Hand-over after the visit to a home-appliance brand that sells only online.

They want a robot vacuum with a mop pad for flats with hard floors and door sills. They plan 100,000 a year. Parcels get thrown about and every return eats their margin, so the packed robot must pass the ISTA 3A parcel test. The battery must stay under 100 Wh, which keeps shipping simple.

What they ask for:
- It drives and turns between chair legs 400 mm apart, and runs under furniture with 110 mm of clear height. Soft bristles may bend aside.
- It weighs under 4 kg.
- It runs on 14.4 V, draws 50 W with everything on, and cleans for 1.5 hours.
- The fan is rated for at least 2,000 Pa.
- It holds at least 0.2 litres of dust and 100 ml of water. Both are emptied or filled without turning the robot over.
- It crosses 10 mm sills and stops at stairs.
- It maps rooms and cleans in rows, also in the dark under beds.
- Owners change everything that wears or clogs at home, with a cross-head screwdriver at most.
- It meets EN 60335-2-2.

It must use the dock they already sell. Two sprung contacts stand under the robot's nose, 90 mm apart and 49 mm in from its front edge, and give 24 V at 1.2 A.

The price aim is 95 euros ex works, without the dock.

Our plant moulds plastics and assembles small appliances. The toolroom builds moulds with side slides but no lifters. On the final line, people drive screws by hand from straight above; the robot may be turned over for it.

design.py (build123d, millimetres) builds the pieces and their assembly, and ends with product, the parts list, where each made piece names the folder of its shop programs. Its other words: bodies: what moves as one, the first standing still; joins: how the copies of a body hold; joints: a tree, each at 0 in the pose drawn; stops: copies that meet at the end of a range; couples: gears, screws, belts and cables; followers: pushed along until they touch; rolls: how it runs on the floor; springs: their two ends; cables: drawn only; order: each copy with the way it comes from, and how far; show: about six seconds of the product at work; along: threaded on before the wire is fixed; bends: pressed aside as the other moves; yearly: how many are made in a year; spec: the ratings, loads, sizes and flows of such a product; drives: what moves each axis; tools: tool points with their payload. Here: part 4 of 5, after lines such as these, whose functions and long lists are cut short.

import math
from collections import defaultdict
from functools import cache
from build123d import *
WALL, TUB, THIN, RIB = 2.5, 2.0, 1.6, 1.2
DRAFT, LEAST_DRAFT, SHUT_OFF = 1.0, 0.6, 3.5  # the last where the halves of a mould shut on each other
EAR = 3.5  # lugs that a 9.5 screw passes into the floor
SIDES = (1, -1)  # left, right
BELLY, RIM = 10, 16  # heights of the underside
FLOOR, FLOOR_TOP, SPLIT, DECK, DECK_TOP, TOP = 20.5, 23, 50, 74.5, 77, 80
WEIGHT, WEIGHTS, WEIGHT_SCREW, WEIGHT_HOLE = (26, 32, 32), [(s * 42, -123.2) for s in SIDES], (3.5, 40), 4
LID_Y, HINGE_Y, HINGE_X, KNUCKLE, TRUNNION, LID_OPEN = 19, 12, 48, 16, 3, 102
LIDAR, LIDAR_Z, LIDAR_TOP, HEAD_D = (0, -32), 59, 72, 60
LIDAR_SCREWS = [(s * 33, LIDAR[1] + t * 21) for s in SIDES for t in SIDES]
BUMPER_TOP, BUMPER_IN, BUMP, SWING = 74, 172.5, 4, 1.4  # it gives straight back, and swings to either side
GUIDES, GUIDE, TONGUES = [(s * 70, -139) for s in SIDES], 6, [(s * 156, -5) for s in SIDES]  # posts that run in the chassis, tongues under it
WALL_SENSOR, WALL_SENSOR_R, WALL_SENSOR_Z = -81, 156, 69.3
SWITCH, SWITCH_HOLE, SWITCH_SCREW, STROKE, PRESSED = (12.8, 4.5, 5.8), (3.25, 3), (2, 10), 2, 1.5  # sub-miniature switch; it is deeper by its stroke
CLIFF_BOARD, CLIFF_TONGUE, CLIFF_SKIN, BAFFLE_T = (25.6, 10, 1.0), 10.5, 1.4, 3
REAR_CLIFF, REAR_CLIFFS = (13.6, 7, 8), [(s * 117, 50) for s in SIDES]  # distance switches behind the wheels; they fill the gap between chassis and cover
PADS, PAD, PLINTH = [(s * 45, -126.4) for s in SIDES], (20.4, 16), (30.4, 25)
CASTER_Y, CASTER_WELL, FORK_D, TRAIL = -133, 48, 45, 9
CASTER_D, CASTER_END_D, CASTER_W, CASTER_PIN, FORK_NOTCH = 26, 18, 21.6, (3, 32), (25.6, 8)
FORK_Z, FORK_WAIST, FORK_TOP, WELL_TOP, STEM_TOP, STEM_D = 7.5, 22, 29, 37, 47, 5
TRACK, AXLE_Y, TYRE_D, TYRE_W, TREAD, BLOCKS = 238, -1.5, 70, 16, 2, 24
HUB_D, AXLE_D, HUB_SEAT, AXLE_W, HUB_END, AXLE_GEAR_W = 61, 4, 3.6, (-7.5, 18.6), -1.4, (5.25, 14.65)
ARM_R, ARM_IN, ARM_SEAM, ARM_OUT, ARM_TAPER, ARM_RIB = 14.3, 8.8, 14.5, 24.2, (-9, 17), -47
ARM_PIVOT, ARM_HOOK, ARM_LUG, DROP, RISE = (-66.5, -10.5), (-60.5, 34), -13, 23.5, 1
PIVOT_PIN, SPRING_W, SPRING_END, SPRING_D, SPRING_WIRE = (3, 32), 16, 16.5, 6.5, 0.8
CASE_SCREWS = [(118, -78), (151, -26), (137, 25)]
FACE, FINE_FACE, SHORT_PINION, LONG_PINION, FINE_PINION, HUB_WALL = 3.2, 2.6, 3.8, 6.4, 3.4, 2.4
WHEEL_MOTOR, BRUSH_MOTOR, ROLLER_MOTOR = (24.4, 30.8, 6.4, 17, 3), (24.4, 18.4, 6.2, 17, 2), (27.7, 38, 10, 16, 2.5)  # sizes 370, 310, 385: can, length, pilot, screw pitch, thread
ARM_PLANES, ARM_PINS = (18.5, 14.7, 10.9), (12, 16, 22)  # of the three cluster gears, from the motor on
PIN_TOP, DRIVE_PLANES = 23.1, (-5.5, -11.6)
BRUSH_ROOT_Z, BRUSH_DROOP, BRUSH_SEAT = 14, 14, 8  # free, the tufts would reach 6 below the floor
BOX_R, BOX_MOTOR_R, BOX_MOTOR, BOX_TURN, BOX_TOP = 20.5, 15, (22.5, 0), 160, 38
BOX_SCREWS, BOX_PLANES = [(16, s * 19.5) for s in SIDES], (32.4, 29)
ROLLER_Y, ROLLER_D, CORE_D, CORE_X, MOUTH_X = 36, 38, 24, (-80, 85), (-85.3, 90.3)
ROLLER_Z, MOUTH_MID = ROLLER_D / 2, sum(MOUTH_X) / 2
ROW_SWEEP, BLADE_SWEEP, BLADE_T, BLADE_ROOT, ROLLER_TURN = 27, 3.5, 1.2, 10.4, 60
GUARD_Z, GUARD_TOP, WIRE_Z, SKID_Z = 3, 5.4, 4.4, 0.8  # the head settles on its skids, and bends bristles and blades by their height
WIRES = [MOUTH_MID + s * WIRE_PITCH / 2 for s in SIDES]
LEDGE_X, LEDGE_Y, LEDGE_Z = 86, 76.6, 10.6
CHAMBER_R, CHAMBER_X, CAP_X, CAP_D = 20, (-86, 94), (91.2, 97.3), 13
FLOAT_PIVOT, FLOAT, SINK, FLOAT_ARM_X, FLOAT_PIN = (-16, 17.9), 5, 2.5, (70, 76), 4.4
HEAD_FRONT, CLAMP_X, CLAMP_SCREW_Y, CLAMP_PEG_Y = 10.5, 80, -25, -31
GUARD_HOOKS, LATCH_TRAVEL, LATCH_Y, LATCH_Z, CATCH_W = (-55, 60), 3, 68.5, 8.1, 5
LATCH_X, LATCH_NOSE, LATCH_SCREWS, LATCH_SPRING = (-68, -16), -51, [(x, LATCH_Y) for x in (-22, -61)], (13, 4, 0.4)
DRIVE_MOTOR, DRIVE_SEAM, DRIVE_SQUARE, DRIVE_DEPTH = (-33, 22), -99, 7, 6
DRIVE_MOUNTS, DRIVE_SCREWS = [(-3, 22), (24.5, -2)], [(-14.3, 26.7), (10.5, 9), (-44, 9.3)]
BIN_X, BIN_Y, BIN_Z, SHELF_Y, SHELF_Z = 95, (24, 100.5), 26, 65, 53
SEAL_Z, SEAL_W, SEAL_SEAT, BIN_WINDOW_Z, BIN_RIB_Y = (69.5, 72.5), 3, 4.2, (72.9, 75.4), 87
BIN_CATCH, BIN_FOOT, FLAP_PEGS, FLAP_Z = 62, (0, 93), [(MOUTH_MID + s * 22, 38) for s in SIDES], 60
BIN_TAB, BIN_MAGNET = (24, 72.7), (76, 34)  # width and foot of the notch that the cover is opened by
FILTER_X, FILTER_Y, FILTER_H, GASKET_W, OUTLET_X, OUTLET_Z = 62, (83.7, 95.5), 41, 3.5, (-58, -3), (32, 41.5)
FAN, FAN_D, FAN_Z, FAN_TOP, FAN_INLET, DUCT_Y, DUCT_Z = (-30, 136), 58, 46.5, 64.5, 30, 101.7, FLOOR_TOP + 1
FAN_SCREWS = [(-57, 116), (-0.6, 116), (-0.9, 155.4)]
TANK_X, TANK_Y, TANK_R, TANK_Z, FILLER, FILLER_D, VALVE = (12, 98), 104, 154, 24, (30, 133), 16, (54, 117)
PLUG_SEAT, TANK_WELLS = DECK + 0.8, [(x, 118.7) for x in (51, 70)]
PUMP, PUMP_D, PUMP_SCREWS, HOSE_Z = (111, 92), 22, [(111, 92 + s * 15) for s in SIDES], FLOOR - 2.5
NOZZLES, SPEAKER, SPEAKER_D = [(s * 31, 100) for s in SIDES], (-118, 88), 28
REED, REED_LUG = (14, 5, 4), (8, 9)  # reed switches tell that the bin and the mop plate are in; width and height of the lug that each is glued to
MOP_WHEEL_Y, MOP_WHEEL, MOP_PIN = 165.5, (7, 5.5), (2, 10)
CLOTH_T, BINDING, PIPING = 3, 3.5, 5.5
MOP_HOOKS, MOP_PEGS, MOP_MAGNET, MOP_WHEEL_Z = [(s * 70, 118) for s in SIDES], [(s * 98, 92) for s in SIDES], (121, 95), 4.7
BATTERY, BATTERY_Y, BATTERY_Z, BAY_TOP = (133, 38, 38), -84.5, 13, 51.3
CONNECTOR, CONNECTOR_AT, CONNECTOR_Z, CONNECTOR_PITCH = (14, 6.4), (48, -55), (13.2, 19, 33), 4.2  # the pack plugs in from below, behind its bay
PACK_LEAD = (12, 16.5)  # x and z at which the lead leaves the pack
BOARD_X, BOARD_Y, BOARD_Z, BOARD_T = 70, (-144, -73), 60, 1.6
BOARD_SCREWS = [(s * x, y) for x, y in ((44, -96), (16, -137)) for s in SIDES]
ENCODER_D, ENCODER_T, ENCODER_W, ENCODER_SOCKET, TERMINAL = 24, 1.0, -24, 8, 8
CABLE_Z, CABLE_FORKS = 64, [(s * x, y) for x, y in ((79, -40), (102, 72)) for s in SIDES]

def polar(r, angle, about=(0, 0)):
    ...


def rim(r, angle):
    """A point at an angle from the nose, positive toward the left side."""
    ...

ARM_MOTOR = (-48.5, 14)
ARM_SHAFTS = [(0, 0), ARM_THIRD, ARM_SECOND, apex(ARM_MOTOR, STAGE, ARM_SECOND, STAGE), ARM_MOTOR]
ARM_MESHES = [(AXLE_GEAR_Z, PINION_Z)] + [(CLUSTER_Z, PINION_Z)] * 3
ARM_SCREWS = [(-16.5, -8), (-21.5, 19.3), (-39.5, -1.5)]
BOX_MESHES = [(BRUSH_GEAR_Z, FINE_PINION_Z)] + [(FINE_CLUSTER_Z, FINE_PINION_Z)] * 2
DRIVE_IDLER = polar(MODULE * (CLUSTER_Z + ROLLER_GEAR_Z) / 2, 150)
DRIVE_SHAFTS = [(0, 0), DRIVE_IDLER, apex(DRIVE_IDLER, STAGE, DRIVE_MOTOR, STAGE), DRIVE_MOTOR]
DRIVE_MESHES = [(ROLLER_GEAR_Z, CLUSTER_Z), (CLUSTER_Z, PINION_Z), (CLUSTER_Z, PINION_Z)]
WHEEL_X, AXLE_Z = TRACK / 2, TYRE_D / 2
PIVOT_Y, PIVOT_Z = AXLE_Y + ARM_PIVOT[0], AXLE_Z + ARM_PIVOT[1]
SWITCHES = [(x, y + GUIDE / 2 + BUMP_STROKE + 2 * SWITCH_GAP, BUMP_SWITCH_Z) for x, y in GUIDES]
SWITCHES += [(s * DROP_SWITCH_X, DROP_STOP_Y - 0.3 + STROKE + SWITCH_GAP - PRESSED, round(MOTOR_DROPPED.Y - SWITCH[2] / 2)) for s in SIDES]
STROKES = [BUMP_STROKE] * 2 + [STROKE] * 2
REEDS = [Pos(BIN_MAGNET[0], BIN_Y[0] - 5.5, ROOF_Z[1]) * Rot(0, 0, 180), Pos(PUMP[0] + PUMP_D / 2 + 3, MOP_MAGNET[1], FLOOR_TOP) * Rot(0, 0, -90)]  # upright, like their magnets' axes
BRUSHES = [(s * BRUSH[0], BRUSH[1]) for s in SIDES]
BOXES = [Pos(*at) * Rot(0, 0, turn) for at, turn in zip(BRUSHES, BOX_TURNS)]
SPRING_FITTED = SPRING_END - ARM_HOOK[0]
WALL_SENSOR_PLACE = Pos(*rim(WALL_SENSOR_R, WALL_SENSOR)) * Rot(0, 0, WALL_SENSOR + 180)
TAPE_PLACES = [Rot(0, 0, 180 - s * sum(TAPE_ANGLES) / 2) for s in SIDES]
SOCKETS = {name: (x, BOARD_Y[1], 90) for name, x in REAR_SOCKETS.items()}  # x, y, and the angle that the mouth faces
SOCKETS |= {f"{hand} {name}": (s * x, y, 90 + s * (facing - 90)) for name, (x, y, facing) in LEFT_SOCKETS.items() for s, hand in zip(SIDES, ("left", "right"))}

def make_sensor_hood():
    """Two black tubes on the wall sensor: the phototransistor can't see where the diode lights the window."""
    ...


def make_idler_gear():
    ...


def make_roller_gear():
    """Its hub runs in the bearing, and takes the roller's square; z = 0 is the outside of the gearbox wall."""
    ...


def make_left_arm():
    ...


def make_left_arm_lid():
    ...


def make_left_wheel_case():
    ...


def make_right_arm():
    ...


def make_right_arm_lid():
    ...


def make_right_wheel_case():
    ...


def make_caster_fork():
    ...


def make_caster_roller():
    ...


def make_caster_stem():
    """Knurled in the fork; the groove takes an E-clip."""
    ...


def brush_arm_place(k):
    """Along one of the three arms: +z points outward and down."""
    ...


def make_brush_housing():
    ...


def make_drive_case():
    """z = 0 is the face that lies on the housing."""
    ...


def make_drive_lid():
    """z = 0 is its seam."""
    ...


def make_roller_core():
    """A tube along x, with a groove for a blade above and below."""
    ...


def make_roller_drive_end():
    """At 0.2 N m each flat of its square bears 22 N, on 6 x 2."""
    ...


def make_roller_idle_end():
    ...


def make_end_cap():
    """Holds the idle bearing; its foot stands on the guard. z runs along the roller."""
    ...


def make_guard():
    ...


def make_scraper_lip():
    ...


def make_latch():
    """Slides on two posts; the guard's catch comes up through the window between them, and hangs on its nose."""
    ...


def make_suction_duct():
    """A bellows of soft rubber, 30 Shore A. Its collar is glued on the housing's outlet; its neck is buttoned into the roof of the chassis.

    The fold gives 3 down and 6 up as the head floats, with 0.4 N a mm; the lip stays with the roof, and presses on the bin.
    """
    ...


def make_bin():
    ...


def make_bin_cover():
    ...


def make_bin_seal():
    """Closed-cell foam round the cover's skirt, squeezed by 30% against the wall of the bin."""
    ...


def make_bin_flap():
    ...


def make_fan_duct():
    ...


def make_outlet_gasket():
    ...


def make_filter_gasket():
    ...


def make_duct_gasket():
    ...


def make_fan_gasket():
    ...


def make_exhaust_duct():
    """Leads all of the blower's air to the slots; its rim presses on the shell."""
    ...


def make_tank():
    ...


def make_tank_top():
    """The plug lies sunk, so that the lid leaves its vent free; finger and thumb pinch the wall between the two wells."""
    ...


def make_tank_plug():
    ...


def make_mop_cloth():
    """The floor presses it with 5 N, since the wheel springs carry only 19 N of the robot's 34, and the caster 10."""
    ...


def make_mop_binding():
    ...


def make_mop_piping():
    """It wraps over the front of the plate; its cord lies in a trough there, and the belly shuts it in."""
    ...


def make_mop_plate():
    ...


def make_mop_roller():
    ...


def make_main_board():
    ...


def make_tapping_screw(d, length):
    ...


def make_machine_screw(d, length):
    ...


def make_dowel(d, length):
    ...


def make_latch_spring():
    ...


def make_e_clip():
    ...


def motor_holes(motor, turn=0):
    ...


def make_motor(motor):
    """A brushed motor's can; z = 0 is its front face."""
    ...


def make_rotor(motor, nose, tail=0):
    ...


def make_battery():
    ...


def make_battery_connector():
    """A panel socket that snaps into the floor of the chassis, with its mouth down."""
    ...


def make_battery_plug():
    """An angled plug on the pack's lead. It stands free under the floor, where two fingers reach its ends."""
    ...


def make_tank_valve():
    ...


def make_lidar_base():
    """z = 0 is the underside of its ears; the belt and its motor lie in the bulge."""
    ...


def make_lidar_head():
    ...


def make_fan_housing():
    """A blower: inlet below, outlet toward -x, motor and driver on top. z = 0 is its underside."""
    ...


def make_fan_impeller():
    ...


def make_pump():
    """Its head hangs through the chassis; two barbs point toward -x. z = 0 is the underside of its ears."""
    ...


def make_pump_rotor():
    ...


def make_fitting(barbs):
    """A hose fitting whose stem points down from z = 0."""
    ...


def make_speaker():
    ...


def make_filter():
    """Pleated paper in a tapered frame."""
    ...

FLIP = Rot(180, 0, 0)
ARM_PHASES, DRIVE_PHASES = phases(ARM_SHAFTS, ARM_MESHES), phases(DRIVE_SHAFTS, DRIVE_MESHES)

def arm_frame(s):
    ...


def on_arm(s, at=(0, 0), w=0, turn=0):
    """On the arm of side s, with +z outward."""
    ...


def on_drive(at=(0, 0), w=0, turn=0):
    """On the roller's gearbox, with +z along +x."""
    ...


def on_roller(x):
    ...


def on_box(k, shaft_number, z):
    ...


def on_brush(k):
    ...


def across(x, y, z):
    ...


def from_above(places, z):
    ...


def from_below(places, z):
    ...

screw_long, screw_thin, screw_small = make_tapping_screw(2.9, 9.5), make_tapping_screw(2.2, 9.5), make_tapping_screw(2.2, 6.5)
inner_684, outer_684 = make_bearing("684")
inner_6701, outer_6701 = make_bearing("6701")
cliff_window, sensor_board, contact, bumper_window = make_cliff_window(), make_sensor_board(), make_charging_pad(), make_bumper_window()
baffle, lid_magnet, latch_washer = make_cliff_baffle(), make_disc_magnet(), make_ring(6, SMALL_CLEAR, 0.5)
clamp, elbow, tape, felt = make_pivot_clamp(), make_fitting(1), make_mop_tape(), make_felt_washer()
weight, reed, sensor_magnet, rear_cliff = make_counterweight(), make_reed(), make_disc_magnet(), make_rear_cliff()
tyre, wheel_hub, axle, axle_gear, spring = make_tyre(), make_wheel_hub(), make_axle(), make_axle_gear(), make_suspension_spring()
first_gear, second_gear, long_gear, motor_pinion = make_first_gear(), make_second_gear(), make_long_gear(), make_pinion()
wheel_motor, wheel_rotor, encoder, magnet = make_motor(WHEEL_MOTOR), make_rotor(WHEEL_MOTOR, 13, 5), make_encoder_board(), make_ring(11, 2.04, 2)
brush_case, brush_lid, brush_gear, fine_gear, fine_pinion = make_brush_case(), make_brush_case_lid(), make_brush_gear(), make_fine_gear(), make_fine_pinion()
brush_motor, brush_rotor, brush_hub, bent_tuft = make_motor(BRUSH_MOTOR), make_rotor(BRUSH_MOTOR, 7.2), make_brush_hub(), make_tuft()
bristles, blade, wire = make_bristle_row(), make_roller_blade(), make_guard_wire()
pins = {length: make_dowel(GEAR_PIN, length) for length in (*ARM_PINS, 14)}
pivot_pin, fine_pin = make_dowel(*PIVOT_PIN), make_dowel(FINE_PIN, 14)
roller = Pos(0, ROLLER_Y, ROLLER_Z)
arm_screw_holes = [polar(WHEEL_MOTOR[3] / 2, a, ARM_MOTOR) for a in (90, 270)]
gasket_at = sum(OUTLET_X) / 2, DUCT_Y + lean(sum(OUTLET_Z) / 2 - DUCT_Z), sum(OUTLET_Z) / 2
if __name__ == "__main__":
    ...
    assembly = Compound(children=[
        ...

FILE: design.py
        WALL_SENSOR_PLACE * Pos(0, 0, WALL_SENSOR_Z) * Rot(-90, 0, 0) * sensor_board,  # Sensor board-5
        WALL_SENSOR_PLACE * Pos(0, CLIFF_BOARD[2], WALL_SENSOR_Z) * Rot(-90, 0, 0) * make_sensor_hood(),  # Sensor hood-1
        *[place * reed for place in REEDS],  # Reed switch
        *[place * rear_cliff for place in from_above(REAR_CLIFFS, FLOOR - REAR_CLIFF[2])],  # Rear cliff sensor
        *[Pos(*at) * sensor_magnet for at in ((*BIN_MAGNET, SHELF_Z), (*MOP_MAGNET, CLOTH_T + WALL))],  # Sensor magnet
        *[place * weight for place in from_above(WEIGHTS, FLOOR_TOP)],  # Counterweight
        *[place * make_tapping_screw(*WEIGHT_SCREW) for place in from_above(WEIGHTS, FLOOR_TOP + WEIGHT[2])],  # Weight screw
        *[place * contact for place in from_above(PADS, BELLY)],  # Charging pad
        Pos(0, BATTERY_Y, BATTERY_Z) * make_battery(),  # Battery-1
        Pos(*CONNECTOR_AT) * make_battery_connector(),  # Battery connector-1
        Pos(*CONNECTOR_AT) * make_battery_plug(),  # Battery plug-1
        Pos(0, 0, BOARD_Z) * make_main_board(),  # Main board-1
        *[place * screw_small for place in from_above(BOARD_SCREWS, BOARD_Z + BOARD_T)],  # Board screw
        Pos(*LIDAR, LIDAR_Z) * make_lidar_base(),  # Rangefinder base-1
        Pos(*LIDAR, LIDAR_Z) * make_lidar_head(),  # Rangefinder head-1
        *[place * screw_long for place in from_above(LIDAR_SCREWS, LIDAR_Z + WALL)],  # Rangefinder screw
        Pos(*SPEAKER, FLOOR_TOP + 1) * make_speaker(),  # Speaker-1
        Pos(0, CASTER_Y) * make_caster_fork(),  # Caster fork-1
        Pos(0, CASTER_Y) * make_caster_stem(),  # Caster stem-1
        Pos(0, CASTER_Y, STEM_TOP + 0.12) * make_e_clip(),  # Caster clip-1
        across(0, CASTER_Y + TRAIL, CASTER_D / 2) * make_caster_roller(),  # Caster roller-1
        across(-CASTER_PIN[1] / 2, CASTER_Y + TRAIL, CASTER_D / 2) * make_dowel(*CASTER_PIN),  # Caster pin-1
        Location() * make_left_wheel_case(),  # Left wheel case-1
        Location() * make_right_wheel_case(),  # Right wheel case-1
        *[Pos(s * x, y, FLOOR_TOP + EAR) * screw_long for s in SIDES for x, y in CASE_SCREWS],  # Case screw
        arm_frame(1) * make_left_arm(),  # Left arm-1
        arm_frame(-1) * make_right_arm(),  # Right arm-1
        arm_frame(1) * make_left_arm_lid(),  # Left arm lid-1
        arm_frame(-1) * make_right_arm_lid(),  # Right arm lid-1
        *[on_arm(s, at, ARM_SEAM + 2) * screw_small for s in SIDES for at in ARM_SCREWS],  # Arm screw
        *[on_arm(s, ARM_PIVOT, ARM_LUG - 4) * pivot_pin for s in SIDES],  # Pivot pin
        *[Pos(s * (WHEEL_X + SPRING_W), AXLE_Y + ARM_HOOK[0], AXLE_Z + ARM_HOOK[1]) * Rot(-90, 0, 0) * spring for s in SIDES],  # Suspension spring
        *[on_arm(s) * tyre for s in SIDES],  # Tyre
        *[on_arm(s) * wheel_hub for s in SIDES],  # Wheel hub
        *[on_arm(s) * axle for s in SIDES],  # Axle
        *[on_arm(s) * axle_gear for s in SIDES],  # Axle gear
        *[on_arm(s, w=w) * inner_684 for s in SIDES for w in (0, ARM_SEAM + 0.2)],  # Inner ring
        on_roller(CAP_X[0] + 0.4) * inner_684,  # Inner ring-5
        *[on_arm(s, w=w) * outer_684 for s in SIDES for w in (0, ARM_SEAM + 0.2)],  # Outer ring
        on_roller(CAP_X[0] + 0.4) * outer_684,  # Outer ring-5
        *[on_arm(s, ARM_SHAFTS[1], ARM_PLANES[2], ARM_PHASES[1]) * long_gear for s in SIDES],  # Long gear
        on_drive(DRIVE_SHAFTS[2], DRIVE_PLANES[0], DRIVE_PHASES[2]) * long_gear,  # Long gear-3
        *[on_arm(s, ARM_SHAFTS[2], ARM_PLANES[1], ARM_PHASES[2]) * second_gear for s in SIDES],  # Second gear
        *[on_arm(s, ARM_SHAFTS[3], ARM_PLANES[0], ARM_PHASES[3]) * first_gear for s in SIDES],  # First gear
        *[on_arm(s, ARM_MOTOR, ARM_PLANES[0] - 0.1, ARM_PHASES[4]) * motor_pinion for s in SIDES],  # Pinion
        on_drive(DRIVE_MOTOR, DRIVE_PLANES[0] + FACE + 0.1, DRIVE_PHASES[3]) * FLIP * motor_pinion,  # Pinion-3
        *[on_arm(s, ARM_SHAFTS[3], PIN_TOP - ARM_PINS[0]) * pins[ARM_PINS[0]] for s in SIDES],  # First gear pin
        *[on_arm(s, ARM_SHAFTS[2], PIN_TOP - ARM_PINS[1]) * pins[ARM_PINS[1]] for s in SIDES],  # Second gear pin
        *[on_arm(s, ARM_SHAFTS[1], PIN_TOP - ARM_PINS[2]) * pins[ARM_PINS[2]] for s in SIDES],  # Long gear pin
        *[on_arm(s, ARM_MOTOR, ARM_IN, 90) * wheel_motor for s in SIDES],  # Wheel motor
        *[on_arm(s, ARM_MOTOR, ARM_IN) * wheel_rotor for s in SIDES],  # Wheel rotor
        *[on_arm(s, at, ARM_IN + TUB) * make_machine_screw(WHEEL_MOTOR[4], 5) for s in SIDES for at in arm_screw_holes],  # Wheel motor screw
        *[on_arm(s, ARM_MOTOR, ENCODER_W + ENCODER_T, 90) * FLIP * encoder for s in SIDES],  # Encoder board
        *[on_arm(s, ARM_MOTOR, ENCODER_W - 3.8) * magnet for s in SIDES],  # Encoder magnet
        *[box * brush_case for box in BOXES],  # Brush case
        *[box * brush_lid for box in BOXES],  # Brush case lid
        *[box * place * screw_small for box in BOXES for place in from_above(BOX_SCREWS, BOX_TOP + THIN)],  # Brush lid screw
        *[box * place * screw_thin for box in BOXES for place in from_below(BOX_SCREWS, FLOOR)],  # Brush case screw
        *[on_box(k, 0, 0) * brush_gear for k in (0, 1)],  # Brush gear
        *[on_box(k, number, plane) * fine_gear for k in (0, 1) for number, plane in zip((2, 1), BOX_PLANES)],  # Fine gear
        *[on_box(k, number, FLOOR_TOP + 0.7) * fine_pin for k in (0, 1) for number in (2, 1)],  # Fine gear pin
        *[on_box(k, 3, BOX_PLANES[0] + FINE_FACE + 0.3) * FLIP * fine_pinion for k in (0, 1)],  # Fine pinion
        *[box * Pos(*BOX_MOTOR, BOX_TOP + THIN) * Rot(0, 0, 100) * FLIP * brush_motor for box in BOXES],  # Brush motor
        *[box * Pos(*BOX_MOTOR, BOX_TOP + THIN) * FLIP * brush_rotor for box in BOXES],  # Brush rotor
        *[box * Pos(*BOX_MOTOR) * place * make_machine_screw(BRUSH_MOTOR[4], 4) for box in BOXES for place in from_below(motor_holes(BRUSH_MOTOR, 100), BOX_TOP)],  # Brush motor screw
        *[on_brush(k) * brush_hub for k in (0, 1)],  # Brush hub
        *[on_brush(k) * brush_arm_place(arm) * bent_tuft for k in (0, 1) for arm in range(3)],  # Tuft
        *[place * screw_long for place in from_below(BRUSHES, BRUSH_SEAT)],  # Brush screw
        Location() * make_brush_housing(),  # Brush housing-1
        *[Pos(s * CLAMP_X, 0) * clamp for s in SIDES],  # Pivot clamp
        *[Pos(s * CLAMP_X, CLAMP_SCREW_Y, FLOOR - 3) * FLIP * screw_long for s in SIDES],  # Clamp screw
        Location() * make_suction_duct(),  # Suction duct-1
        on_drive() * make_drive_case(),  # Drive case-1
        on_drive(w=DRIVE_SEAM - CHAMBER_X[0]) * make_drive_lid(),  # Drive lid-1
        *[on_drive(at, DRIVE_SEAM - CHAMBER_X[0] - THIN) * FLIP * screw_small for at in DRIVE_SCREWS],  # Drive lid screw
        *[on_drive(at, -THIN) * FLIP * screw_small for at in DRIVE_MOUNTS],  # Drive case screw
        on_drive(DRIVE_MOTOR, 0, 20) * FLIP * make_motor(ROLLER_MOTOR),  # Roller motor-1
        on_drive(DRIVE_MOTOR) * FLIP * make_rotor(ROLLER_MOTOR, 5.6),  # Roller rotor-1
        *[on_drive(DRIVE_MOTOR) * Pos(*at, -THIN) * FLIP * make_machine_screw(ROLLER_MOTOR[4], 4) for at in motor_holes(ROLLER_MOTOR, 20)],  # Roller motor screw
        on_drive(DRIVE_IDLER, DRIVE_PLANES[1], DRIVE_PHASES[1]) * make_idler_gear(),  # Idler gear-1
        on_drive() * make_roller_gear(),  # Roller gear-1
        *[on_drive(at, -14) * pins[14] for at in DRIVE_SHAFTS[1:3]],  # Drive pin
        on_drive() * FLIP * inner_6701,  # Drive inner ring-1
        on_drive() * FLIP * outer_6701,  # Drive outer ring-1
        roller * Rot(ROLLER_TURN, 0, 0) * make_roller_core(),  # Roller core-1
        *[roller * Rot(turn, 0, 0) * blade for turn in (ROLLER_TURN, ROLLER_TURN + 180)],  # Roller blade
        *[roller * Rot(turn, 0, 0) * bristles for turn in (0, 120, 180, 300)],  # Bristle row
        on_roller(CORE_X[0]) * Rot(0, 0, ROLLER_TURN) * FLIP * make_roller_drive_end(),  # Roller drive end-1
        on_roller(CORE_X[1]) * make_roller_idle_end(),  # Roller idle end-1
        on_roller(CAP_X[0] + 4.4 - 10) * make_dowel(AXLE_D, 10),  # Roller pin-1
        *[on_roller(x) * felt for x in (CHAMBER_X[0] + 1.9, CORE_X[1] + 1.4)],  # Felt washer
        on_roller(CAP_X[0]) * make_end_cap(),  # End cap-1
        Location() * make_guard(),  # Guard-1
        *[Pos(x, 0, WIRE_Z) * wire for x in WIRES],  # Guard wire
        Location() * make_scraper_lip(),  # Scraper lip-1
        Location() * make_latch(),  # Latch-1
        across(LATCH_X[1], LATCH_Y, LEDGE_Z - 2.2) * make_latch_spring(),  # Latch spring-1
        *[place * latch_washer for place in from_above(LATCH_SCREWS, LATCH_Z - 0.7)],  # Latch washer
        *[place * screw_small for place in from_below(LATCH_SCREWS, LATCH_Z - 0.7)],  # Latch screw
        Location() * make_bin(),  # Bin-1
        Location() * make_bin_cover(),  # Bin cover-1

        Pos(0, 0, SEAL_Z[0]) * make_bin_seal(),  # Bin seal-1
        Pos(MOUTH_MID, 0, FLAP_Z) * make_bin_flap(),  # Bin flap-1
        Pos(0, 0, BIN_Z + TUB) * make_filter(),  # Filter-1
        Pos(0, FILTER_Y[1], BIN_Z + TUB) * Rot(-90 - DRAFT, 0, 0) * Pos(0, -FILTER_H / 2) * make_filter_gasket(),  # Filter gasket-1
        Location() * make_fan_duct(),  # Fan duct-1
        Pos(0, 0, FLOOR_TOP) * make_duct_gasket(),  # Duct gasket-1
        *[place * screw_long for place in from_below(FAN_SCREWS, FLOOR)],  # Duct screw
        Pos(*gasket_at) * Rot(90 - LEAST_DRAFT, 0, 0) * make_outlet_gasket(),  # Outlet gasket-1
        Pos(*FAN, FAN_Z - 1.5) * make_fan_gasket(),  # Fan gasket-1
        Pos(*FAN, FAN_Z) * make_fan_housing(),  # Fan housing-1
        Pos(*FAN, FAN_Z) * make_fan_impeller(),  # Fan impeller-1
        *[place * screw_long for place in from_above(FAN_SCREWS, FAN_Z + WALL)],  # Fan screw
        Location() * make_exhaust_duct(),  # Exhaust duct-1
        Location() * make_tank(),  # Tank-1
        Location() * make_tank_top(),  # Tank top-1
        Pos(*FILLER, PLUG_SEAT) * make_tank_plug(),  # Tank plug-1
        Pos(*VALVE, TANK_Z) * make_tank_valve(),  # Tank valve-1
        Pos(*PUMP, FLOOR_TOP) * make_pump(),  # Pump-1
        Pos(*PUMP, FLOOR_TOP) * make_pump_rotor(),  # Pump rotor-1
        *[place * screw_long for place in from_above(PUMP_SCREWS, FLOOR_TOP + EAR)],  # Pump screw
        Pos(*VALVE, HOSE_Z) * FLIP * elbow,  # Hose elbow-1
        Pos(*NOZZLES[1], HOSE_Z) * elbow,  # Hose elbow-2
        Pos(*NOZZLES[0], HOSE_Z) * make_fitting(2),  # Hose tee-1
        Location() * make_mop_plate(),  # Mop plate-1
        Location() * make_mop_cloth(),  # Mop cloth-1
        Location() * make_mop_binding(),  # Mop binding-1
        Location() * make_mop_piping(),  # Mop piping-1
        *[place * Pos(0, 0, CLOTH_T) * tape for place in TAPE_PLACES],  # Mop tape
        across(0, MOP_WHEEL_Y, MOP_WHEEL_Z) * make_mop_roller(),  # Mop roller-1
        across(-MOP_PIN[1] / 2, MOP_WHEEL_Y, MOP_WHEEL_Z) * make_dowel(*MOP_PIN),  # Mop pin-1
    ])


# ---------------------------------------------------------------- product

X, Y, Z = [1, 0, 0], [0, 1, 0], [0, 0, 1]
BELOW, AHEAD = [0, 0, -1], [0, -1, 0]
WHITE, BLACK, NATURAL, DARK = "#f4f3f1 plastic", "#1b1a1b plastic", "#ece8dc plastic", "#17110f plastic"
HANDS = ((0, 1, "left"), (1, -1, "right"))


def made(name, material, finish, **more):
    return {name: {"folder": name.lower().replace(" ", "_"), "material": material, "finish": finish, **more}}


def bought(names, what, **more):
    return {name: {"bought": what, **more} for name in names.split(", ")}


def motor_threads(motor):
    pitch = {2: 0.4, 2.5: 0.45, 3: 0.5}[motor[4]]
    return [{"male": False, "d": motor[4], "pitch": pitch, "from": [*at, 0], "to": [*at, -3.2]} for at in motor_holes(motor)]


def copies(name, count, side=0):
    """The copies of a piece; with side = 1, those of the right side, which follow the left side's."""
    return [f"{name}-{side * count + k + 1}" for k in range(count)]


def put(what, way=None, travel=None, **more):
    step = {"put": what.split(", ") if isinstance(what, str) else what, **more}
    return {**step, "from": way, "travel": travel} if way else step


def group(name, *steps):
    return {"group": name, "steps": list(steps)}


def hinge(name, on, at, axis, **more):
    return {"name": name, "type": "hinge", "on": on, "moves": name, "at": list(at), "axis": axis, **more}


def slide(name, on, at, axis, travel, **more):
    return {"name": name, "type": "slide", "on": on, "moves": name, "at": list(at), "axis": axis, "range": [0, travel], **more}


def gearing(joints, gears, meshes):
    """Couples along a train, from its output to its motor."""
    return [{"follows": joints[k + 1], "drive": joints[k], "ratio": -a / b, "between": [gears[k + 1], gears[k]]} for k, (a, b) in enumerate(meshes)]


pieces = {
    **made("Chassis", "PC-ABS", WHITE), **made("Bottom cover", "ABS", WHITE), **made("Upper shell", "ABS", WHITE),
    **made("Top panel", "ABS", WHITE), **made("Lid", "PC", WHITE), **made("Turret cage", "PC", WHITE),
    **made("Keypad", "silicone", "#d9dadb rubber"), **made("Rating label", "PET", "#c3c6cc plastic"),
    **made("Bumper", "ABS", WHITE), **made("Bumper cap", "ABS", WHITE), **made("Bumper strip", "ABS", WHITE), **made("Bumper window", "PC", DARK),
    **made("Leaf spring", "stainless spring steel 301", "stainless steel", flexible=True),
    **made("Cliff window", "PC", DARK), **made("Cliff baffle", "foam", "black foam"), **made("Charging pad", "brass C260", "nickel", set=True),
    **made("Sensor hood", "ABS", BLACK), **made("Counterweight", "sintered steel", "blackened steel"), **made("Exhaust duct", "rubber EPDM", "black rubber"),
    **made("Main board", "FR4", "green"), **made("Sensor board", "FR4", "green"), **made("Encoder board", "FR4", "green"),
    **made("Caster fork", "acetal (POM)", WHITE), **made("Caster roller", "PA6", "#2a2a2c plastic"), **made("Caster stem", "cold-heading steel C10C", "zinc steel"),
    **made("Left wheel case", "PC-ABS", BLACK), **made("Right wheel case", "PC-ABS", BLACK),
    **made("Left arm", "PA6-GF30", BLACK), **made("Right arm", "PA6-GF30", BLACK), **made("Left arm lid", "PA6-GF30", BLACK), **made("Right arm lid", "PA6-GF30", BLACK),
    **made("Tyre", "TPE", "#545454 rubber"), **made("Wheel hub", "ABS", "#3c3c3d plastic"), **made("Axle", "cold-heading steel C10C", "zinc steel"),
    **made("Suspension spring", "stainless steel 304", "stainless steel"), **made("Latch spring", "stainless steel 304", "stainless steel"),
    **made("Pinion", "PA6", NATURAL), **made("First gear", "acetal (POM)", NATURAL), **made("Second gear", "PA6", NATURAL),
    **made("Long gear", "acetal (POM)", NATURAL), **made("Axle gear", "PA6-GF30", NATURAL), **made("Idler gear", "PA6", NATURAL), **made("Roller gear", "acetal (POM)", NATURAL),
    **made("Fine pinion", "PA6", NATURAL), **made("Fine gear", "acetal (POM)", NATURAL), **made("Brush gear", "PA6", NATURAL),
    **made("Brush case", "acetal (POM)", BLACK), **made("Brush case lid", "acetal (POM)", BLACK), **made("Brush hub", "TPU", WHITE),
    **made("Brush housing", "ABS", BLACK), **made("Pivot clamp", "acetal (POM)", NATURAL), **made("Suction duct", "rubber EPDM", "black rubber"),
    **made("Drive case", "PA6-GF30", BLACK), **made("Drive lid", "PA6", BLACK),
    **made("Roller core", "ABS", BLACK), **made("Roller blade", "rubber NBR", "#2b2b2c rubber"), **made("Felt washer", "felt", "#222222 felt"),
    **made("Roller drive end", "acetal (POM)", "#b9b9b9 plastic"), **made("Roller idle end", "acetal (POM)", "#b9b9b9 plastic"), **made("End cap", "ABS", BLACK),
    **made("Guard", "ABS", "#2b2a2b plastic"), **made("Guard wire", "stainless steel 304", "stainless steel"),
    **made("Scraper lip", "rubber NBR", "#2b2b2c rubber"), **made("Latch", "acetal (POM)", BLACK),
    **made("Bin", "PC", "clear"), **made("Bin cover", "PC", "clear"), **made("Bin seal", "foam", "black foam"), **made("Bin flap", "silicone", "#8a8a8a rubber"),
    **made("Fan duct", "ABS", BLACK), **made("Outlet gasket", "foam", "black foam"), **made("Fan gasket", "foam", "black foam"),
    **made("Filter gasket", "foam", "black foam"), **made("Duct gasket", "foam", "black foam"),
    **made("Tank", "PC", "clear"), **made("Tank top", "PC", "clear"), **made("Tank plug", "silicone", "#8a8a8a rubber"),
    **made("Mop plate", "PC", "#9b928e plastic"), **made("Mop cloth", "fabric", "#ddd6d0 fabric"), **made("Mop roller", "acetal (POM)", BLACK),
    **bought("Cover screw, Shell screw, Rangefinder screw, Brush screw, Clamp screw, Duct screw, Fan screw, Panel screw, Case screw, Pump screw", "TAPPING 2.9x9.5"),
    **bought("Cage screw, Brush case screw", "TAPPING 2.2x9.5"), **bought("Weight screw", "TAPPING 3.5x40"),
    **bought("Switch screw", "thread-forming screw for plastics 2 x 10", material="steel", finish="zinc steel",
             threads=[{"male": True, "d": SWITCH_SCREW[0], "pitch": -0.9, "from": [0, 0, 0], "to": [0, 0, -SWITCH_SCREW[1]]}]),
    **bought("Board screw, Strip screw, Leaf screw, Arm screw, Brush lid screw, Drive lid screw, Drive case screw, Latch screw", "TAPPING 2.2x6.5"),
    **bought("Wheel motor screw", "ISO7045 M3x5"), **bought("Brush motor screw", "ISO7045 M2x4"), **bought("Roller motor screw", "ISO7045 M2.5x4"),  # with a patch of thread lock
    **bought("Latch washer", "washer 2.4 x 6 x 0.5", material="steel", finish="zinc steel"), **bought("Caster clip", "DIN6799 4"),
    **bought("Caster pin, Pivot pin", "ISO2338 3x32"), **bought("Roller pin", "ISO2338 4x10"), **bought("Mop pin", "ISO2338 2x10"),
    **bought("First gear pin", "ISO2338 2x12"), **bought("Second gear pin", "ISO2338 2x16"), **bought("Long gear pin", "ISO2338 2x22"),
    **bought("Drive pin", "ISO2338 2x14"), **bought("Fine gear pin", "ISO2338 1.5x14"),
    **bought("Inner ring, Outer ring", "BEARING 684"),
    **bought("Drive inner ring, Drive outer ring", "ball bearing 6701ZZ, 12 x 18 x 4", material="steel", finish="steel"),
    **bought("Wheel motor", "brushed DC motor 370, 12 V 3 W, 6000 rpm, 18 mNm stalled, knurled 2 mm shaft", finish="zinc steel", grams=36, threads=motor_threads(WHEEL_MOTOR)),
    **bought("Wheel rotor", "brushed DC motor 370, 12 V 3 W, 6000 rpm, 18 mNm stalled, knurled 2 mm shaft", finish="steel", grams=15),
    **bought("Brush motor", "brushed DC motor 310, 12 V 1 W, 9000 rpm, 5 mNm stalled, knurled 2 mm shaft", finish="zinc steel", grams=19, threads=motor_threads(BRUSH_MOTOR)),
    **bought("Brush rotor", "brushed DC motor 310, 12 V 1 W, 9000 rpm, 5 mNm stalled, knurled 2 mm shaft", finish="steel", grams=7),
    **bought("Roller motor", "brushed DC motor 385, 14.4 V 9 W, 11000 rpm, 55 mNm stalled, knurled 2 mm shaft, thermal cut-out at 85 C", finish="zinc steel", grams=50, threads=motor_threads(ROLLER_MOTOR)),
    **bought("Roller rotor", "brushed DC motor 385, 14.4 V 9 W, 11000 rpm, 55 mNm stalled, knurled 2 mm shaft, thermal cut-out at 85 C", finish="steel", grams=22),
    **bought("Encoder magnet", "ferrite ring magnet 11 x 2 x 2, 6 poles", finish="dark grey plastic", grams=0.9),
    **bought("Lid magnet, Sensor magnet", "neodymium disc magnet 8 x 3, N42", finish="nickel", grams=1.1),
    **bought("Fan housing", "brushless blower motor 14.4 V 30 W with driver, 2500 Pa", finish=BLACK, grams=95),
    **bought("Fan impeller", "brushless blower motor 14.4 V 30 W with driver, 2500 Pa", finish=BLACK, grams=30),
    **bought("Rangefinder base", "360 degree laser rangefinder 5 V 2 W with motor and belt", finish=BLACK, grams=125),
    **bought("Rangefinder head", "360 degree laser rangefinder 5 V 2 W with motor and belt", finish=BLACK, grams=60),
    **bought("Pump", "peristaltic pump 5 V 0.5 W with gear motor", finish="#d8d8d4 plastic", grams=26),
    **bought("Pump rotor", "peristaltic pump 5 V 0.5 W with gear motor", finish=NATURAL, grams=2),
    **bought("Switch", "sub-miniature plunger switch 30 V 0.1 A, 2 mm travel, trips at 0.8", finish=BLACK, grams=0.6),
    **bought("Switch plunger", "sub-miniature plunger switch 30 V 0.1 A, 2 mm travel, trips at 0.8", finish="red plastic", grams=0.05),
    **bought("Bump switch", "long-travel plunger switch 30 V 0.1 A, 4.5 mm travel, trips at 0.8", finish=BLACK, grams=0.8),
    **bought("Bump plunger", "long-travel plunger switch 30 V 0.1 A, 4.5 mm travel, trips at 0.8", finish="red plastic", grams=0.06),
    **bought("Reed switch", "encapsulated reed switch 14 x 5 x 4 with lead, closes at 1.5 mT", finish=BLACK, grams=0.6),
    **bought("Rear cliff sensor", "infrared distance switch 13.6 x 7 x 8 with lead, 3.3 V, sees a floor within 50 mm", finish=BLACK, grams=0.8),
    **bought("Battery", "lithium-ion battery pack 14.4 V 5200 mAh, 4S2P 18650, with protection board and thermistor", finish="#1f6fd6 plastic", grams=390),
    **bought("Battery connector, Battery plug", "snap-in panel socket with angled plug, 3 poles, 4.2 mm pitch, 9 A", finish=NATURAL, grams=1.5),
    **bought("Tank valve", "cross-slit valve grommet for an 8 mm hole", material="silicone", finish="#8a8a8a rubber"),
    **bought("Speaker", "speaker 28 mm, 8 ohm 1 W", finish=BLACK, grams=7),
    **bought("Filter", "pleated HEPA filter cassette with mesh, 124 x 41 x 12", finish="#f0efe8 paper", grams=18),
    **bought("Tuft", "tuft of nylon bristles", material="PA6", finish="#f7f6f4 plastic", grams=0.3),
    **bought("Bristle row", "nylon bristle strip, 7 high", material="PA6", finish="#0e0e0e fabric", grams=3),
    **bought("Hose elbow", "barbed elbow for 2 mm hose", material="ABS", finish=NATURAL), **bought("Hose tee", "barbed tee for 2 mm hose", material="ABS", finish=NATURAL),
    **bought("Mop binding", "overlocked polyester edge binding", material="fabric", finish="#d3cbc4 fabric", grams=2),
    **bought("Mop piping", "polyester piping tape with a 3 mm cord", material="fabric", finish="#f1efec fabric", grams=3),
    **bought("Mop tape", "die-cut hook and loop tape, 10 wide", material="fabric", finish="white fabric", grams=0.6),
}

bodies = {
    "frame": ["Chassis-1"],
    "bumper": ["Bumper-1", "Bumper cap-1", "Bumper strip-1", *copies("Bumper window", 2), *copies("Strip screw", 8)],
    "lid": ["Lid-1", "Lid magnet-1"],
    "bin": ["Bin-1", "Bin cover-1", "Bin seal-1", "Bin flap-1", "Filter-1", "Filter gasket-1", "Sensor magnet-1"],
    "tank": ["Tank-1", "Tank top-1", "Tank plug-1", "Tank valve-1"],
    "caster": ["Caster fork-1", "Caster stem-1", "Caster clip-1", "Caster pin-1"],
    "caster roller": ["Caster roller-1"],
    "mop roller": ["Mop roller-1"],
    "rangefinder": ["Rangefinder head-1"],
    "fan": ["Fan impeller-1"],
    "pump": ["Pump rotor-1"],
    "brush head": ["Brush housing-1", "Suction duct-1", "Drive case-1", "Drive lid-1", *copies("Drive lid screw", 3), *copies("Drive case screw", 2), "Roller motor-1",
                   *copies("Roller motor screw", 2), *copies("Drive pin", 2), "Drive outer ring-1", "Outer ring-5", "End cap-1", "Guard-1", *copies("Guard wire", 2),
                   "Scraper lip-1", "Latch spring-1", *copies("Latch washer", 2), *copies("Latch screw", 2)],
    "latch": ["Latch-1"],
    "roller": ["Roller core-1", *copies("Roller blade", 2), *copies("Bristle row", 4), "Roller drive end-1", "Roller idle end-1", "Roller pin-1", *copies("Felt washer", 2),
               "Inner ring-5", "Roller gear-1", "Drive inner ring-1"],
    "roller idler": ["Idler gear-1"],
    "roller cluster": ["Long gear-3"],
    "roller rotor": ["Roller rotor-1", "Pinion-3"],
}
roller_train = ["roller", "roller idler", "roller cluster", "roller rotor"]
joints = [
    {"name": "bumper", "type": "turn-slide", "on": "frame", "moves": "bumper", "at": [0, GUIDES[0][1], FLOOR], "axis": Y, "about": Z,
     "range": {"slide": [0, BUMP], "turn": [-SWING, SWING]}, "after": {"bumper.slide": BUMP / 2}},  # swung about one post, its middle has come back half way; the same slots and flange end the swing
    hinge("lid", "frame", (0, HINGE_Y, DECK_TOP), X, range=[0, LID_OPEN], holds_by="hand"),  # open, it leans past centre; shut, its magnets hold it with 10 N
    slide("bin", "frame", (0, SHELF_Y, SHELF_Z), Z, 60, comes_out=True, holds_by="hand", after={"lid": 90}),
    slide("tank", "frame", (*VALVE, TANK_Z), Z, 60, comes_out=True, holds_by="hand", after={"lid": 90}),
    hinge("caster", "frame", (0, CASTER_Y, WELL_TOP), Z),
    hinge("caster roller", "caster", (0, CASTER_Y + TRAIL, CASTER_D / 2), X),
    hinge("mop roller", "frame", (0, MOP_WHEEL_Y, MOP_WHEEL_Z), X),
    hinge("rangefinder", "frame", (*LIDAR, LIDAR_TOP), Z),
    hinge("fan", "frame", (*FAN, FAN_TOP), Z),
    hinge("pump", "frame", (*PUMP, FLOOR_TOP), Z),
    hinge("brush head", "frame", (0, *FLOAT_PIVOT), X, range=[-SINK, FLOAT], holds_by="load", lifted=True),  # it rides on the floor, which it follows 2.3 down and 4.5 up
    slide("latch", "brush head", (*LATCH_SCREWS[0], LATCH_Z), X, LATCH_TRAVEL),
    *[hinge(name, "brush head", on_drive(at, -6).position, X) for name, at in zip(roller_train, DRIVE_SHAFTS)],
]
couples = gearing(roller_train, ["Roller gear-1", "Idler gear-1", "Long gear-3", "Pinion-3"], DRIVE_MESHES)
stops = [
    *[{"joint": "bumper.slide", "at": at, "between": ["Bumper strip-1", "Chassis-1"]} for at in (0, BUMP)],
    {"joint": "lid", "at": 0, "between": ["Lid-1", "Upper shell-1"]},
    {"joint": "lid", "at": LID_OPEN, "between": ["Lid-1", "Turret cage-1"]},
    {"joint": "bin", "at": 0, "between": ["Bin-1", "Chassis-1"]},
    {"joint": "tank", "at": 0, "between": ["Tank-1", "Chassis-1"]},
    {"joint": "brush head", "at": -SINK, "between": ["Brush housing-1", "Bottom cover-1"]},
    {"joint": "brush head", "at": FLOAT, "between": ["Brush housing-1", "Chassis-1"]},
    {"joint": "latch", "at": 0, "between": ["Latch-1", "Brush housing-1"]},
    {"joint": "latch", "at": LATCH_TRAVEL, "between": ["Latch-1", "Brush housing-1"]},
]
latch_spring_at = [LATCH_Y, LEDGE_Z - 2.2]
springs = [{"copy": "Latch spring-1", "from": ["latch", [LATCH_X[1], *latch_spring_at]], "to": ["brush head", [LATCH_X[1] + LATCH_SPRING[0], *latch_spring_at]]}]
drives = [
    {"joint": "roller", "by": ["Roller motor-1", "Roller rotor-1"], "rated": 0.06, "peak": 0.2, "speed": 7200},
    {"joint": "fan", "by": ["Fan housing-1", "Fan impeller-1"], "rated": 0.0073, "peak": 0.02, "speed": 130000},  # held to 22 W
    {"joint": "rangefinder", "by": ["Rangefinder base-1", "Rangefinder head-1"], "rated": 0.005, "peak": 0.015, "speed": 1800},
    {"joint": "pump", "by": ["Pump-1", "Pump rotor-1"], "rated": 0.03, "peak": 0.08, "speed": 180},
]
joins = [
    ["Rating label-1", "Bottom cover-1", "glue"], ["Bumper cap-1", "Bumper-1", "weld"], ["Speaker-1", "Chassis-1", "glue"],
    *[[window, "Bumper-1", "glue"] for window in copies("Bumper window", 2)],
    *[[contact, "Chassis-1", "stake"] for contact in copies("Charging pad", 2)],  # its flanges are folded over
    *[[baffle, window, "glue"] for baffle, window in zip(copies("Cliff baffle", 4), copies("Cliff window", 4))],
    ["Lid magnet-1", "Lid-1", "glue"], ["Lid magnet-2", "Upper shell-1", "glue"], ["Battery connector-1", "Chassis-1", "snap"],
    ["Sensor magnet-1", "Bin-1", "glue"], ["Sensor magnet-2", "Mop plate-1", "glue"], *[[sensor, "Chassis-1", "glue"] for sensor in copies("Reed switch", 2) + copies("Rear cliff sensor", 2)],
    ["Sensor hood-1", "Sensor board-5", "glue"], ["Suction duct-1", "Brush housing-1", "glue"], ["Exhaust duct-1", "Fan housing-1", "glue"],
    ["Caster stem-1", "Caster fork-1", "press"], ["Caster pin-1", "Caster fork-1", "snap"], ["Caster clip-1", "Caster stem-1", "snap"],
    ["Pinion-3", "Roller rotor-1", "press"], *[[pin, "Drive case-1", "press"] for pin in copies("Drive pin", 2)],
    ["Drive outer ring-1", "Drive case-1", "press"], ["Drive inner ring-1", "Roller gear-1", "press"],
    ["Roller drive end-1", "Roller core-1", "press"], ["Roller idle end-1", "Roller core-1", "press"], ["Roller pin-1", "Roller idle end-1", "press"],
    ["Inner ring-5", "Roller pin-1", "press"], ["Outer ring-5", "End cap-1", "press"],
    ["Felt washer-1", "Roller drive end-1", "press"], ["Felt washer-2", "Roller idle end-1", "press"],
    *[[row, "Roller core-1", "glue"] for row in copies("Roller blade", 2) + copies("Bristle row", 4)],
    *[["Guard-1", wire, "overmould"] for wire in copies("Guard wire", 2)],
    ["Guard-1", "Brush housing-1", "snap"],  # two hooks in front, and behind a catch that hangs on the latch
    ["Bin flap-1", "Bin-1", "press"], ["Tank plug-1", "Tank top-1", "press"],  # rubber, stretched or pushed in by hand
    ["Scraper lip-1", "Guard-1", "glue"], ["Bin cover-1", "Bin-1", "snap"], ["Bin seal-1", "Bin cover-1", "glue"], ["Filter gasket-1", "Filter-1", "glue"],
    *[[f"{gasket} gasket-1", "Fan duct-1", "glue"] for gasket in ("Outlet", "Fan", "Duct")],
    ["Tank top-1", "Tank-1", "weld"], ["Tank valve-1", "Tank-1", "snap"],
    *[[fitting, "Chassis-1", "glue"] for fitting in ("Hose elbow-1", "Hose elbow-2", "Hose tee-1")],
    ["Mop plate-1", "Bottom cover-1", "snap"], ["Mop pin-1", "Mop plate-1", "snap"], ["Mop binding-1", "Mop cloth-1", "sew"], ["Mop piping-1", "Mop cloth-1", "sew"],
    *[join for tape in copies("Mop tape", 2) for join in ([tape, "Mop plate-1", "glue"], [tape, "Mop cloth-1", "sew"])],
]
followers, modules = [], []

for k, s, hand in HANDS:
    n, out, inward = k + 1, [s, 0, 0], [-s, 0, 0]
    arm, arm_lid, case = (f"{hand.title()} {piece}-1" for piece in ("arm", "arm lid", "wheel case"))
    gear_pins = [f"{gear} gear pin-{n}" for gear in ("First", "Second", "Long")]
    inner, outer, fine, tufts = copies("Inner ring", 2, k), copies("Outer ring", 2, k), copies("Fine gear", 2, k), copies("Tuft", 3, k)
    wheel_train = [f"{hand} {name}" for name in ("wheel", "third gear", "second gear", "first gear", "wheel rotor")]
    wheel_gears = [f"{name}-{n}" for name in ("Axle gear", "Long gear", "Second gear", "First gear", "Pinion")]
    brush_train = [f"{hand} {name}" for name in ("brush", "brush second gear", "brush first gear", "brush rotor")]
    brush_gears = [f"Brush gear-{n}", fine[1], fine[0], f"Fine pinion-{n}"]
    suspension = f"{hand} suspension"

    bodies[suspension] = [arm, arm_lid, f"Wheel motor-{n}", f"Encoder board-{n}", *copies("Arm screw", 3, k), *copies("Wheel motor screw", 2, k), *gear_pins, *outer]
    bodies |= {name: [gear] for name, gear in zip(wheel_train + brush_train, wheel_gears + brush_gears)}
    bodies[wheel_train[0]] += [f"Tyre-{n}", f"Wheel hub-{n}", f"Axle-{n}", *inner]
    bodies[wheel_train[-1]] += [f"Wheel rotor-{n}", f"Encoder magnet-{n}"]
    bodies[brush_train[0]] += [f"Brush hub-{n}", f"Brush screw-{n}", *tufts]
    bodies[brush_train[-1]] += [f"Brush rotor-{n}"]

    joints += [hinge(suspension, "frame", (s * WHEEL_X, PIVOT_Y, PIVOT_Z), [-1, 0, 0], range=[-RISE, DROP], lifted=True)]  # it rides on its spring with the mop on, and on its saddle without
    joints += [hinge(name, suspension, on_arm(s, at, ARM_SEAM).position, X) for name, at in zip(wheel_train, ARM_SHAFTS)]
    joints += [hinge(name, "frame", on_box(k, number, BOX_PLANES[1]).position, [0, 0, -s]) for number, name in enumerate(brush_train)]
    couples += gearing(wheel_train, wheel_gears, ARM_MESHES) + gearing(brush_train, brush_gears, BOX_MESHES)
    stops += [{"joint": suspension, "at": at, "between": [arm, case]} for at in (-RISE, DROP)]
    hook = [s * (WHEEL_X + SPRING_W), AXLE_Y + ARM_HOOK[0], AXLE_Z + ARM_HOOK[1]]
    springs += [{"copy": f"Suspension spring-{n}", "from": [suspension, hook], "to": ["frame", [hook[0], hook[1] + SPRING_FITTED, hook[2]]]}]
    drives += [
        {"joint": wheel_train[0], "by": [f"Wheel motor-{n}", f"Wheel rotor-{n}"], "rated": 0.2, "peak": 0.52, "speed": 490},
        {"joint": brush_train[0], "by": [f"Brush motor-{n}", f"Brush rotor-{n}"], "rated": 0.04, "peak": 0.18, "speed": 900},
    ]
    for name, number, button, pressed_by in ((f"{hand} bump switch", k, f"Bump plunger-{n}", "Bumper strip-1"), (f"{hand} drop switch", k + 2, f"Switch plunger-{n}", arm)):
        bodies[name] = [button]
        joints += [slide(name, "frame", Vector(SWITCHES[number]) + (0, 0, SWITCH[2] / 2), Y, STROKES[number])]
        followers += [{"joint": name, "between": [button, pressed_by], "toward": -1}]
    joins += [
        [f"Tyre-{n}", f"Wheel hub-{n}", "overmould"], [f"Encoder board-{n}", f"Wheel motor-{n}", "solder"],
        *[[part, f"Axle-{n}", "press"] for part in (f"Wheel hub-{n}", f"Axle gear-{n}", *inner)],
        *[[part, arm, "press"] for part in (*gear_pins, outer[0])], [outer[1], arm_lid, "press"],
        [f"Pinion-{n}", f"Wheel rotor-{n}", "press"], [f"Encoder magnet-{n}", f"Wheel rotor-{n}", "glue"],
        *[[pin, f"Brush case-{n}", "press"] for pin in copies("Fine gear pin", 2, k)], [f"Fine pinion-{n}", f"Brush rotor-{n}", "press"],
        *[[f"Brush hub-{n}", bristles, "overmould"] for bristles in tufts],
    ]
    modules += [  # tyre and brush hub are moulded in place, and all gears are greased
        group(f"{hand} wheel", put(f"Wheel hub-{n}"), put(f"Tyre-{n}", out, 20)),
        group(f"{hand} axle", put(f"Axle-{n}"), put(f"Axle gear-{n}", out, 20)),
        group(f"{hand} arm", put(arm), put([f"Wheel motor-{n}", f"Wheel rotor-{n}"], inward, 60), put(copies("Wheel motor screw", 2, k), out, 20),
              put(f"Pinion-{n}", out, 20), put(f"Encoder board-{n}", inward, 20), put(f"Encoder magnet-{n}", inward, 20), put(gear_pins, out, 30),
              put([inner[0], outer[0]], out, 30), put(f"@{hand} axle", out, 40), *[put(gear, out, 30) for gear in wheel_gears[1:4]],
              put([inner[1], outer[1]], out, 20), put(arm_lid, out, 20), put(copies("Arm screw", 3, k), out, 20),
              put(f"@{hand} wheel", inward, 50), put(f"Pivot pin-{n}", inward, 50)),
        group(f"{hand} brush motor", put(f"Brush case lid-{n}"), put([f"Brush motor-{n}", f"Brush rotor-{n}"], Z, 20),
              put(copies("Brush motor screw", 2, k), BELOW, 15), put(f"Fine pinion-{n}", BELOW, 15)),
        group(f"{hand} brush drive", put(f"Brush case-{n}"), put(copies("Fine gear pin", 2, k), Z, 20), *[put(gear, Z, 40) for gear in brush_gears[:3]],
              put(f"@{hand} brush motor", Z, 20), put(copies("Brush lid screw", 2, k), Z, 30)),
        group(f"{hand} brush", put(tufts), put(f"Brush hub-{n}", Z, 20)),
    ]

LEFT, RIGHT = X, [-1, 0, 0]
order = [
    *modules,
    group("caster", put("Caster fork-1"), put("Caster stem-1", BELOW, 50), put("@caster roller", BELOW, 30)),
    group("roller drive", put("Drive case-1"), put("Roller motor-1, Roller rotor-1", LEFT, 20), put(copies("Roller motor screw", 2), RIGHT, 20), put("Pinion-3", RIGHT, 20),
          put(copies("Drive pin", 2), RIGHT, 20), put("Drive inner ring-1, Drive outer ring-1", LEFT, 20), put("Long gear-3", RIGHT, 20), put("Idler gear-1", RIGHT, 20),
          put("Roller gear-1", RIGHT, 25), put("Drive lid-1", RIGHT, 15), put(copies("Drive lid screw", 3), RIGHT, 15)),
    group("latch", put("Latch-1"), put("Latch spring-1", LEFT, 10)),
    group("brush head", put("Brush housing-1"), put("@roller drive", RIGHT, 60), put(copies("Drive case screw", 2), RIGHT, 30), put("@latch", BELOW, 15),
          put(copies("Latch washer", 2), BELOW, 15), put(copies("Latch screw", 2), BELOW, 15), put("Suction duct-1", Z, 15)),
    group("roller", put("Roller core-1"), *[put(row, list(Vector(BELOW).rotate(Axis.X, turn)), 20) for row, turn in zip(copies("Roller blade", 2) + copies("Bristle row", 4), (60, 240, 0, 120, 180, 300))],
          put("Roller drive end-1", RIGHT, 20), put("Roller idle end-1", LEFT, 20), put("Felt washer-1", RIGHT, 15), put("Felt washer-2", LEFT, 15), put("Roller pin-1", LEFT, 20),
          put("Inner ring-5, Outer ring-5", LEFT, 15), put("End cap-1", LEFT, 15)),
    group("guard", put(copies("Guard wire", 2)), put("Guard-1", Z, 15), put("Scraper lip-1", BELOW, 10)),  # the guard is moulded round its wires
    group("fan", put("Fan duct-1"), put("Outlet gasket-1", AHEAD, 10), put("Fan gasket-1", Z, 10), put("Fan housing-1, Fan impeller-1", Z, 20),
          put(copies("Fan screw", 3), Z, 40), put("Duct gasket-1", BELOW, 10), put("Exhaust duct-1", RIGHT, 15)),
    group("bin cover", put("Bin cover-1"), put("Bin seal-1", BELOW, 10)),
    group("filter", put("Filter-1"), put("Filter gasket-1", Y, 10)),
    group("bin", put("Bin-1"), put("Sensor magnet-1", BELOW, 10), put("Bin flap-1", Z, 30), put("@filter", Z, 60), put("@bin cover", Z, 20)),
    group("tank", put("Tank-1"), put("Tank valve-1", BELOW, 15), put("Tank top-1", Z, 20), put("Tank plug-1", Z, 15)),
    group("lid", put("Lid-1"), put("Lid magnet-1", BELOW, 10)),
    group("top", put("Upper shell-1"), put("Lid magnet-2", Z, 10), put("@lid", Z, 15),
          put("Keypad-1", Z, 20), put("Top panel-1", Z, 20), put(copies("Panel screw", 6), BELOW, 70),
          put("Turret cage-1", Z, 30), put(copies("Cage screw", 3), BELOW, 70)),
    group("bumper", put("Bumper-1"), put(copies("Bumper window", 2), Z, 30), put("Bumper cap-1", Z, 15)),
    group("wall sensor", put("Sensor board-5"), put("Sensor hood-1", [*rim(1, WALL_SENSOR), 0], 15)),
    group("cover", put("Bottom cover-1"), put("Rating label-1", BELOW, 10)),
    group("cloth", put("Mop cloth-1"), put("Mop binding-1", in_place="tied"), put(copies("Mop tape", 2), Z, 10)),  # the binding is sewn on
    group("mop", put("Mop plate-1"), put("Sensor magnet-2", Z, 10), put("@mop roller", BELOW, 15), put("@cloth", BELOW, 15),
          put("Mop piping-1", in_place="tied")),  # the piping comes sewn on the cloth, and is wrapped over the plate's edge
    put("Chassis-1"),
    put(copies("Charging pad", 2), BELOW, 20), put("Hose elbow-1, Hose elbow-2, Hose tee-1", BELOW, 30), put(copies("Rear cliff sensor", 2), BELOW, 30), put("Battery connector-1", BELOW, 60), put("@caster", BELOW, 60), put("Caster clip-1", RIGHT, 10),
    put(copies("Cliff window", 4), Z, 60), put(copies("Cliff baffle", 4), Z, 40), put(copies("Sensor board", 4), Z, 40),
    *[put([f"{switch}-{n}", f"{button}-{n}"], Z, 50) for switch, button in (("Bump switch", "Bump plunger"), ("Switch", "Switch plunger")) for n in (1, 2)],
    put(copies("Switch screw", 4), Z, 50), put(copies("Reed switch", 2), Z, 40), put(copies("Counterweight", 2), Z, 60), put(copies("Weight screw", 2), Z, 60),
    put("Leaf spring-1", Z, 30), put("Leaf screw-1", Z, 30),
    put("@left brush drive", Z, 60), put("@right brush drive", Z, 60), put(copies("Brush case screw", 4), BELOW, 25),
    put("@left arm", Z, 80), put("@right arm", Z, 80), put("Left wheel case-1, Right wheel case-1", Z, 70), put(copies("Case screw", 6), Z, 70),
    put(copies("Suspension spring", 2), Z, 20), put("@wall sensor", Z, 30),
    put("@fan", Z, 60), put(copies("Duct screw", 3), BELOW, 25), put("Pump-1, Pump rotor-1", Z, 70), put(copies("Pump screw", 2), Z, 60), put("Speaker-1", Z, 60),
    put("Main board-1", Z, 30), put(copies("Board screw", 4), Z, 30), put("Rangefinder base-1, Rangefinder head-1", Z, 40), put(copies("Rangefinder screw", 4), Z, 50),
    put("@brush head", BELOW, 70), put(copies("Pivot clamp", 2), BELOW, 25), put(copies("Clamp screw", 2), BELOW, 30),
    put("@bin", Z, 60), put("@tank", Z, 60), put("@top", Z, 90), put(copies("Shell screw", 7), BELOW, 80),
    put("@bumper", AHEAD, 200), put("Bumper strip-1", BELOW, 40), put(copies("Strip screw", 8), BELOW, 30),
    put("Battery-1", BELOW, 60), put("Battery plug-1", BELOW, 20), put("@cover", BELOW, 30), put(copies("Cover screw", 8), BELOW, 30),
    put("@roller", path=[[DRIVE_DEPTH + 0.3, 0, 0], [0, 0, -50]]), put("@guard", BELOW, 20, aside={"Latch-1": [LATCH_TRAVEL, 0, 0]}),  # the guard is tilted in, hooks first
    put("@left brush", BELOW, 25), put("@right brush", BELOW, 25), put(copies("Brush screw", 2), BELOW, 25), put("@mop", BELOW, 25),
]
order[:0] = [group("caster roller", put("Caster roller-1"), put("Caster pin-1", LEFT, 40)), group("mop roller", put("Mop roller-1"), put("Mop pin-1", LEFT, 15))]


def socket(name, pin=0, pitch=1.25, z=CABLE_Z):
    """Where a lead leaves its plug on the main board."""
    x, y, facing = SOCKETS[name]
    return "frame", (*polar(pin * pitch, facing + 90, (x, y)), z), (*polar(1, facing), 0)


def cable(d, finish, start, way, end):
    """start and end are (body, point, direction); the way between lies on the frame."""
    points = [Vector(p) for p in (start[1], *way, end[1])]
    between = [("frame", p, (p - before).normalized() + (after - p).normalized()) for before, p, after in zip(points, points[1:], points[2:])]
    through = [[body, [round(v, 2) for v in Vector(p)], [round(v, 3) for v in Vector(heading).normalized()]] for body, p, heading in (start, *between, end)]
    return {"d": d, "finish": finish, "through": through}


def pair(name, way, terminals, heading=BELOW, body="frame", d=1, pitch=1.25):
    """A red and a black wire, side by side, to the two terminals of a motor or switch."""
    leads = []
    for pin, finish, terminal in zip((-0.5, 0.5), (RED, SHEATH), terminals):
        aside = (Vector(socket(name, pin, d)[1]) - Vector(socket(name)[1])) + (0, 0, pin * d / 2)
        leads.append(cable(d, finish, socket(name, pin, pitch), [Vector(p) + aside for p in way], (body, terminal, heading)))
    return leads


def on_side(s, *points):
    return [(s * x, y, z) for x, y, z in points]


def through_fork(s, k, z):
    x, y = CABLE_FORKS[2 * k]
    return on_side(s, (x, y - 5, z), (x, y + 5, z))


def motor_tabs(place, motor):
    return [(place * Pos(0, y, -motor[1] - 1)).position for y in (TERMINAL, -TERMINAL)]


def switch_tabs(k, order):
    return [Vector(SWITCHES[k]) + (s * order * 5, SWITCH[1] + STROKES[k] + 1.5, SWITCH[2] / 2 + 0.25) for s in SIDES]


def reed_lead(k):
    return REEDS[k].position + (0, 0, REED[0])


def battery_leads(pin, finish):
    """From the main board to the socket in the floor, and from its plug in a loop of 60 to the pack."""
    (x, y), (lead_x, z) = (CONNECTOR_AT[0] - pin * CONNECTOR_PITCH, CONNECTOR_AT[1]), PACK_LEAD
    loop, lead_x = y + 15 - 2 * pin, lead_x + 2 * pin
    return [cable(1.6, finish, socket("battery", pin, 3.96, CABLE_Z + 2), [], ("frame", (x, y, CONNECTOR_Z[2]), BELOW)),
            cable(1.6, finish, ("frame", (x, y + CONNECTOR[1] / 2, z), Y), [(x - 10, loop, z), (lead_x + 10, loop, z), (lead_x, y, z)], ("frame", (lead_x, BATTERY_Y + BATTERY[1] / 2 - 2, z), AHEAD))]
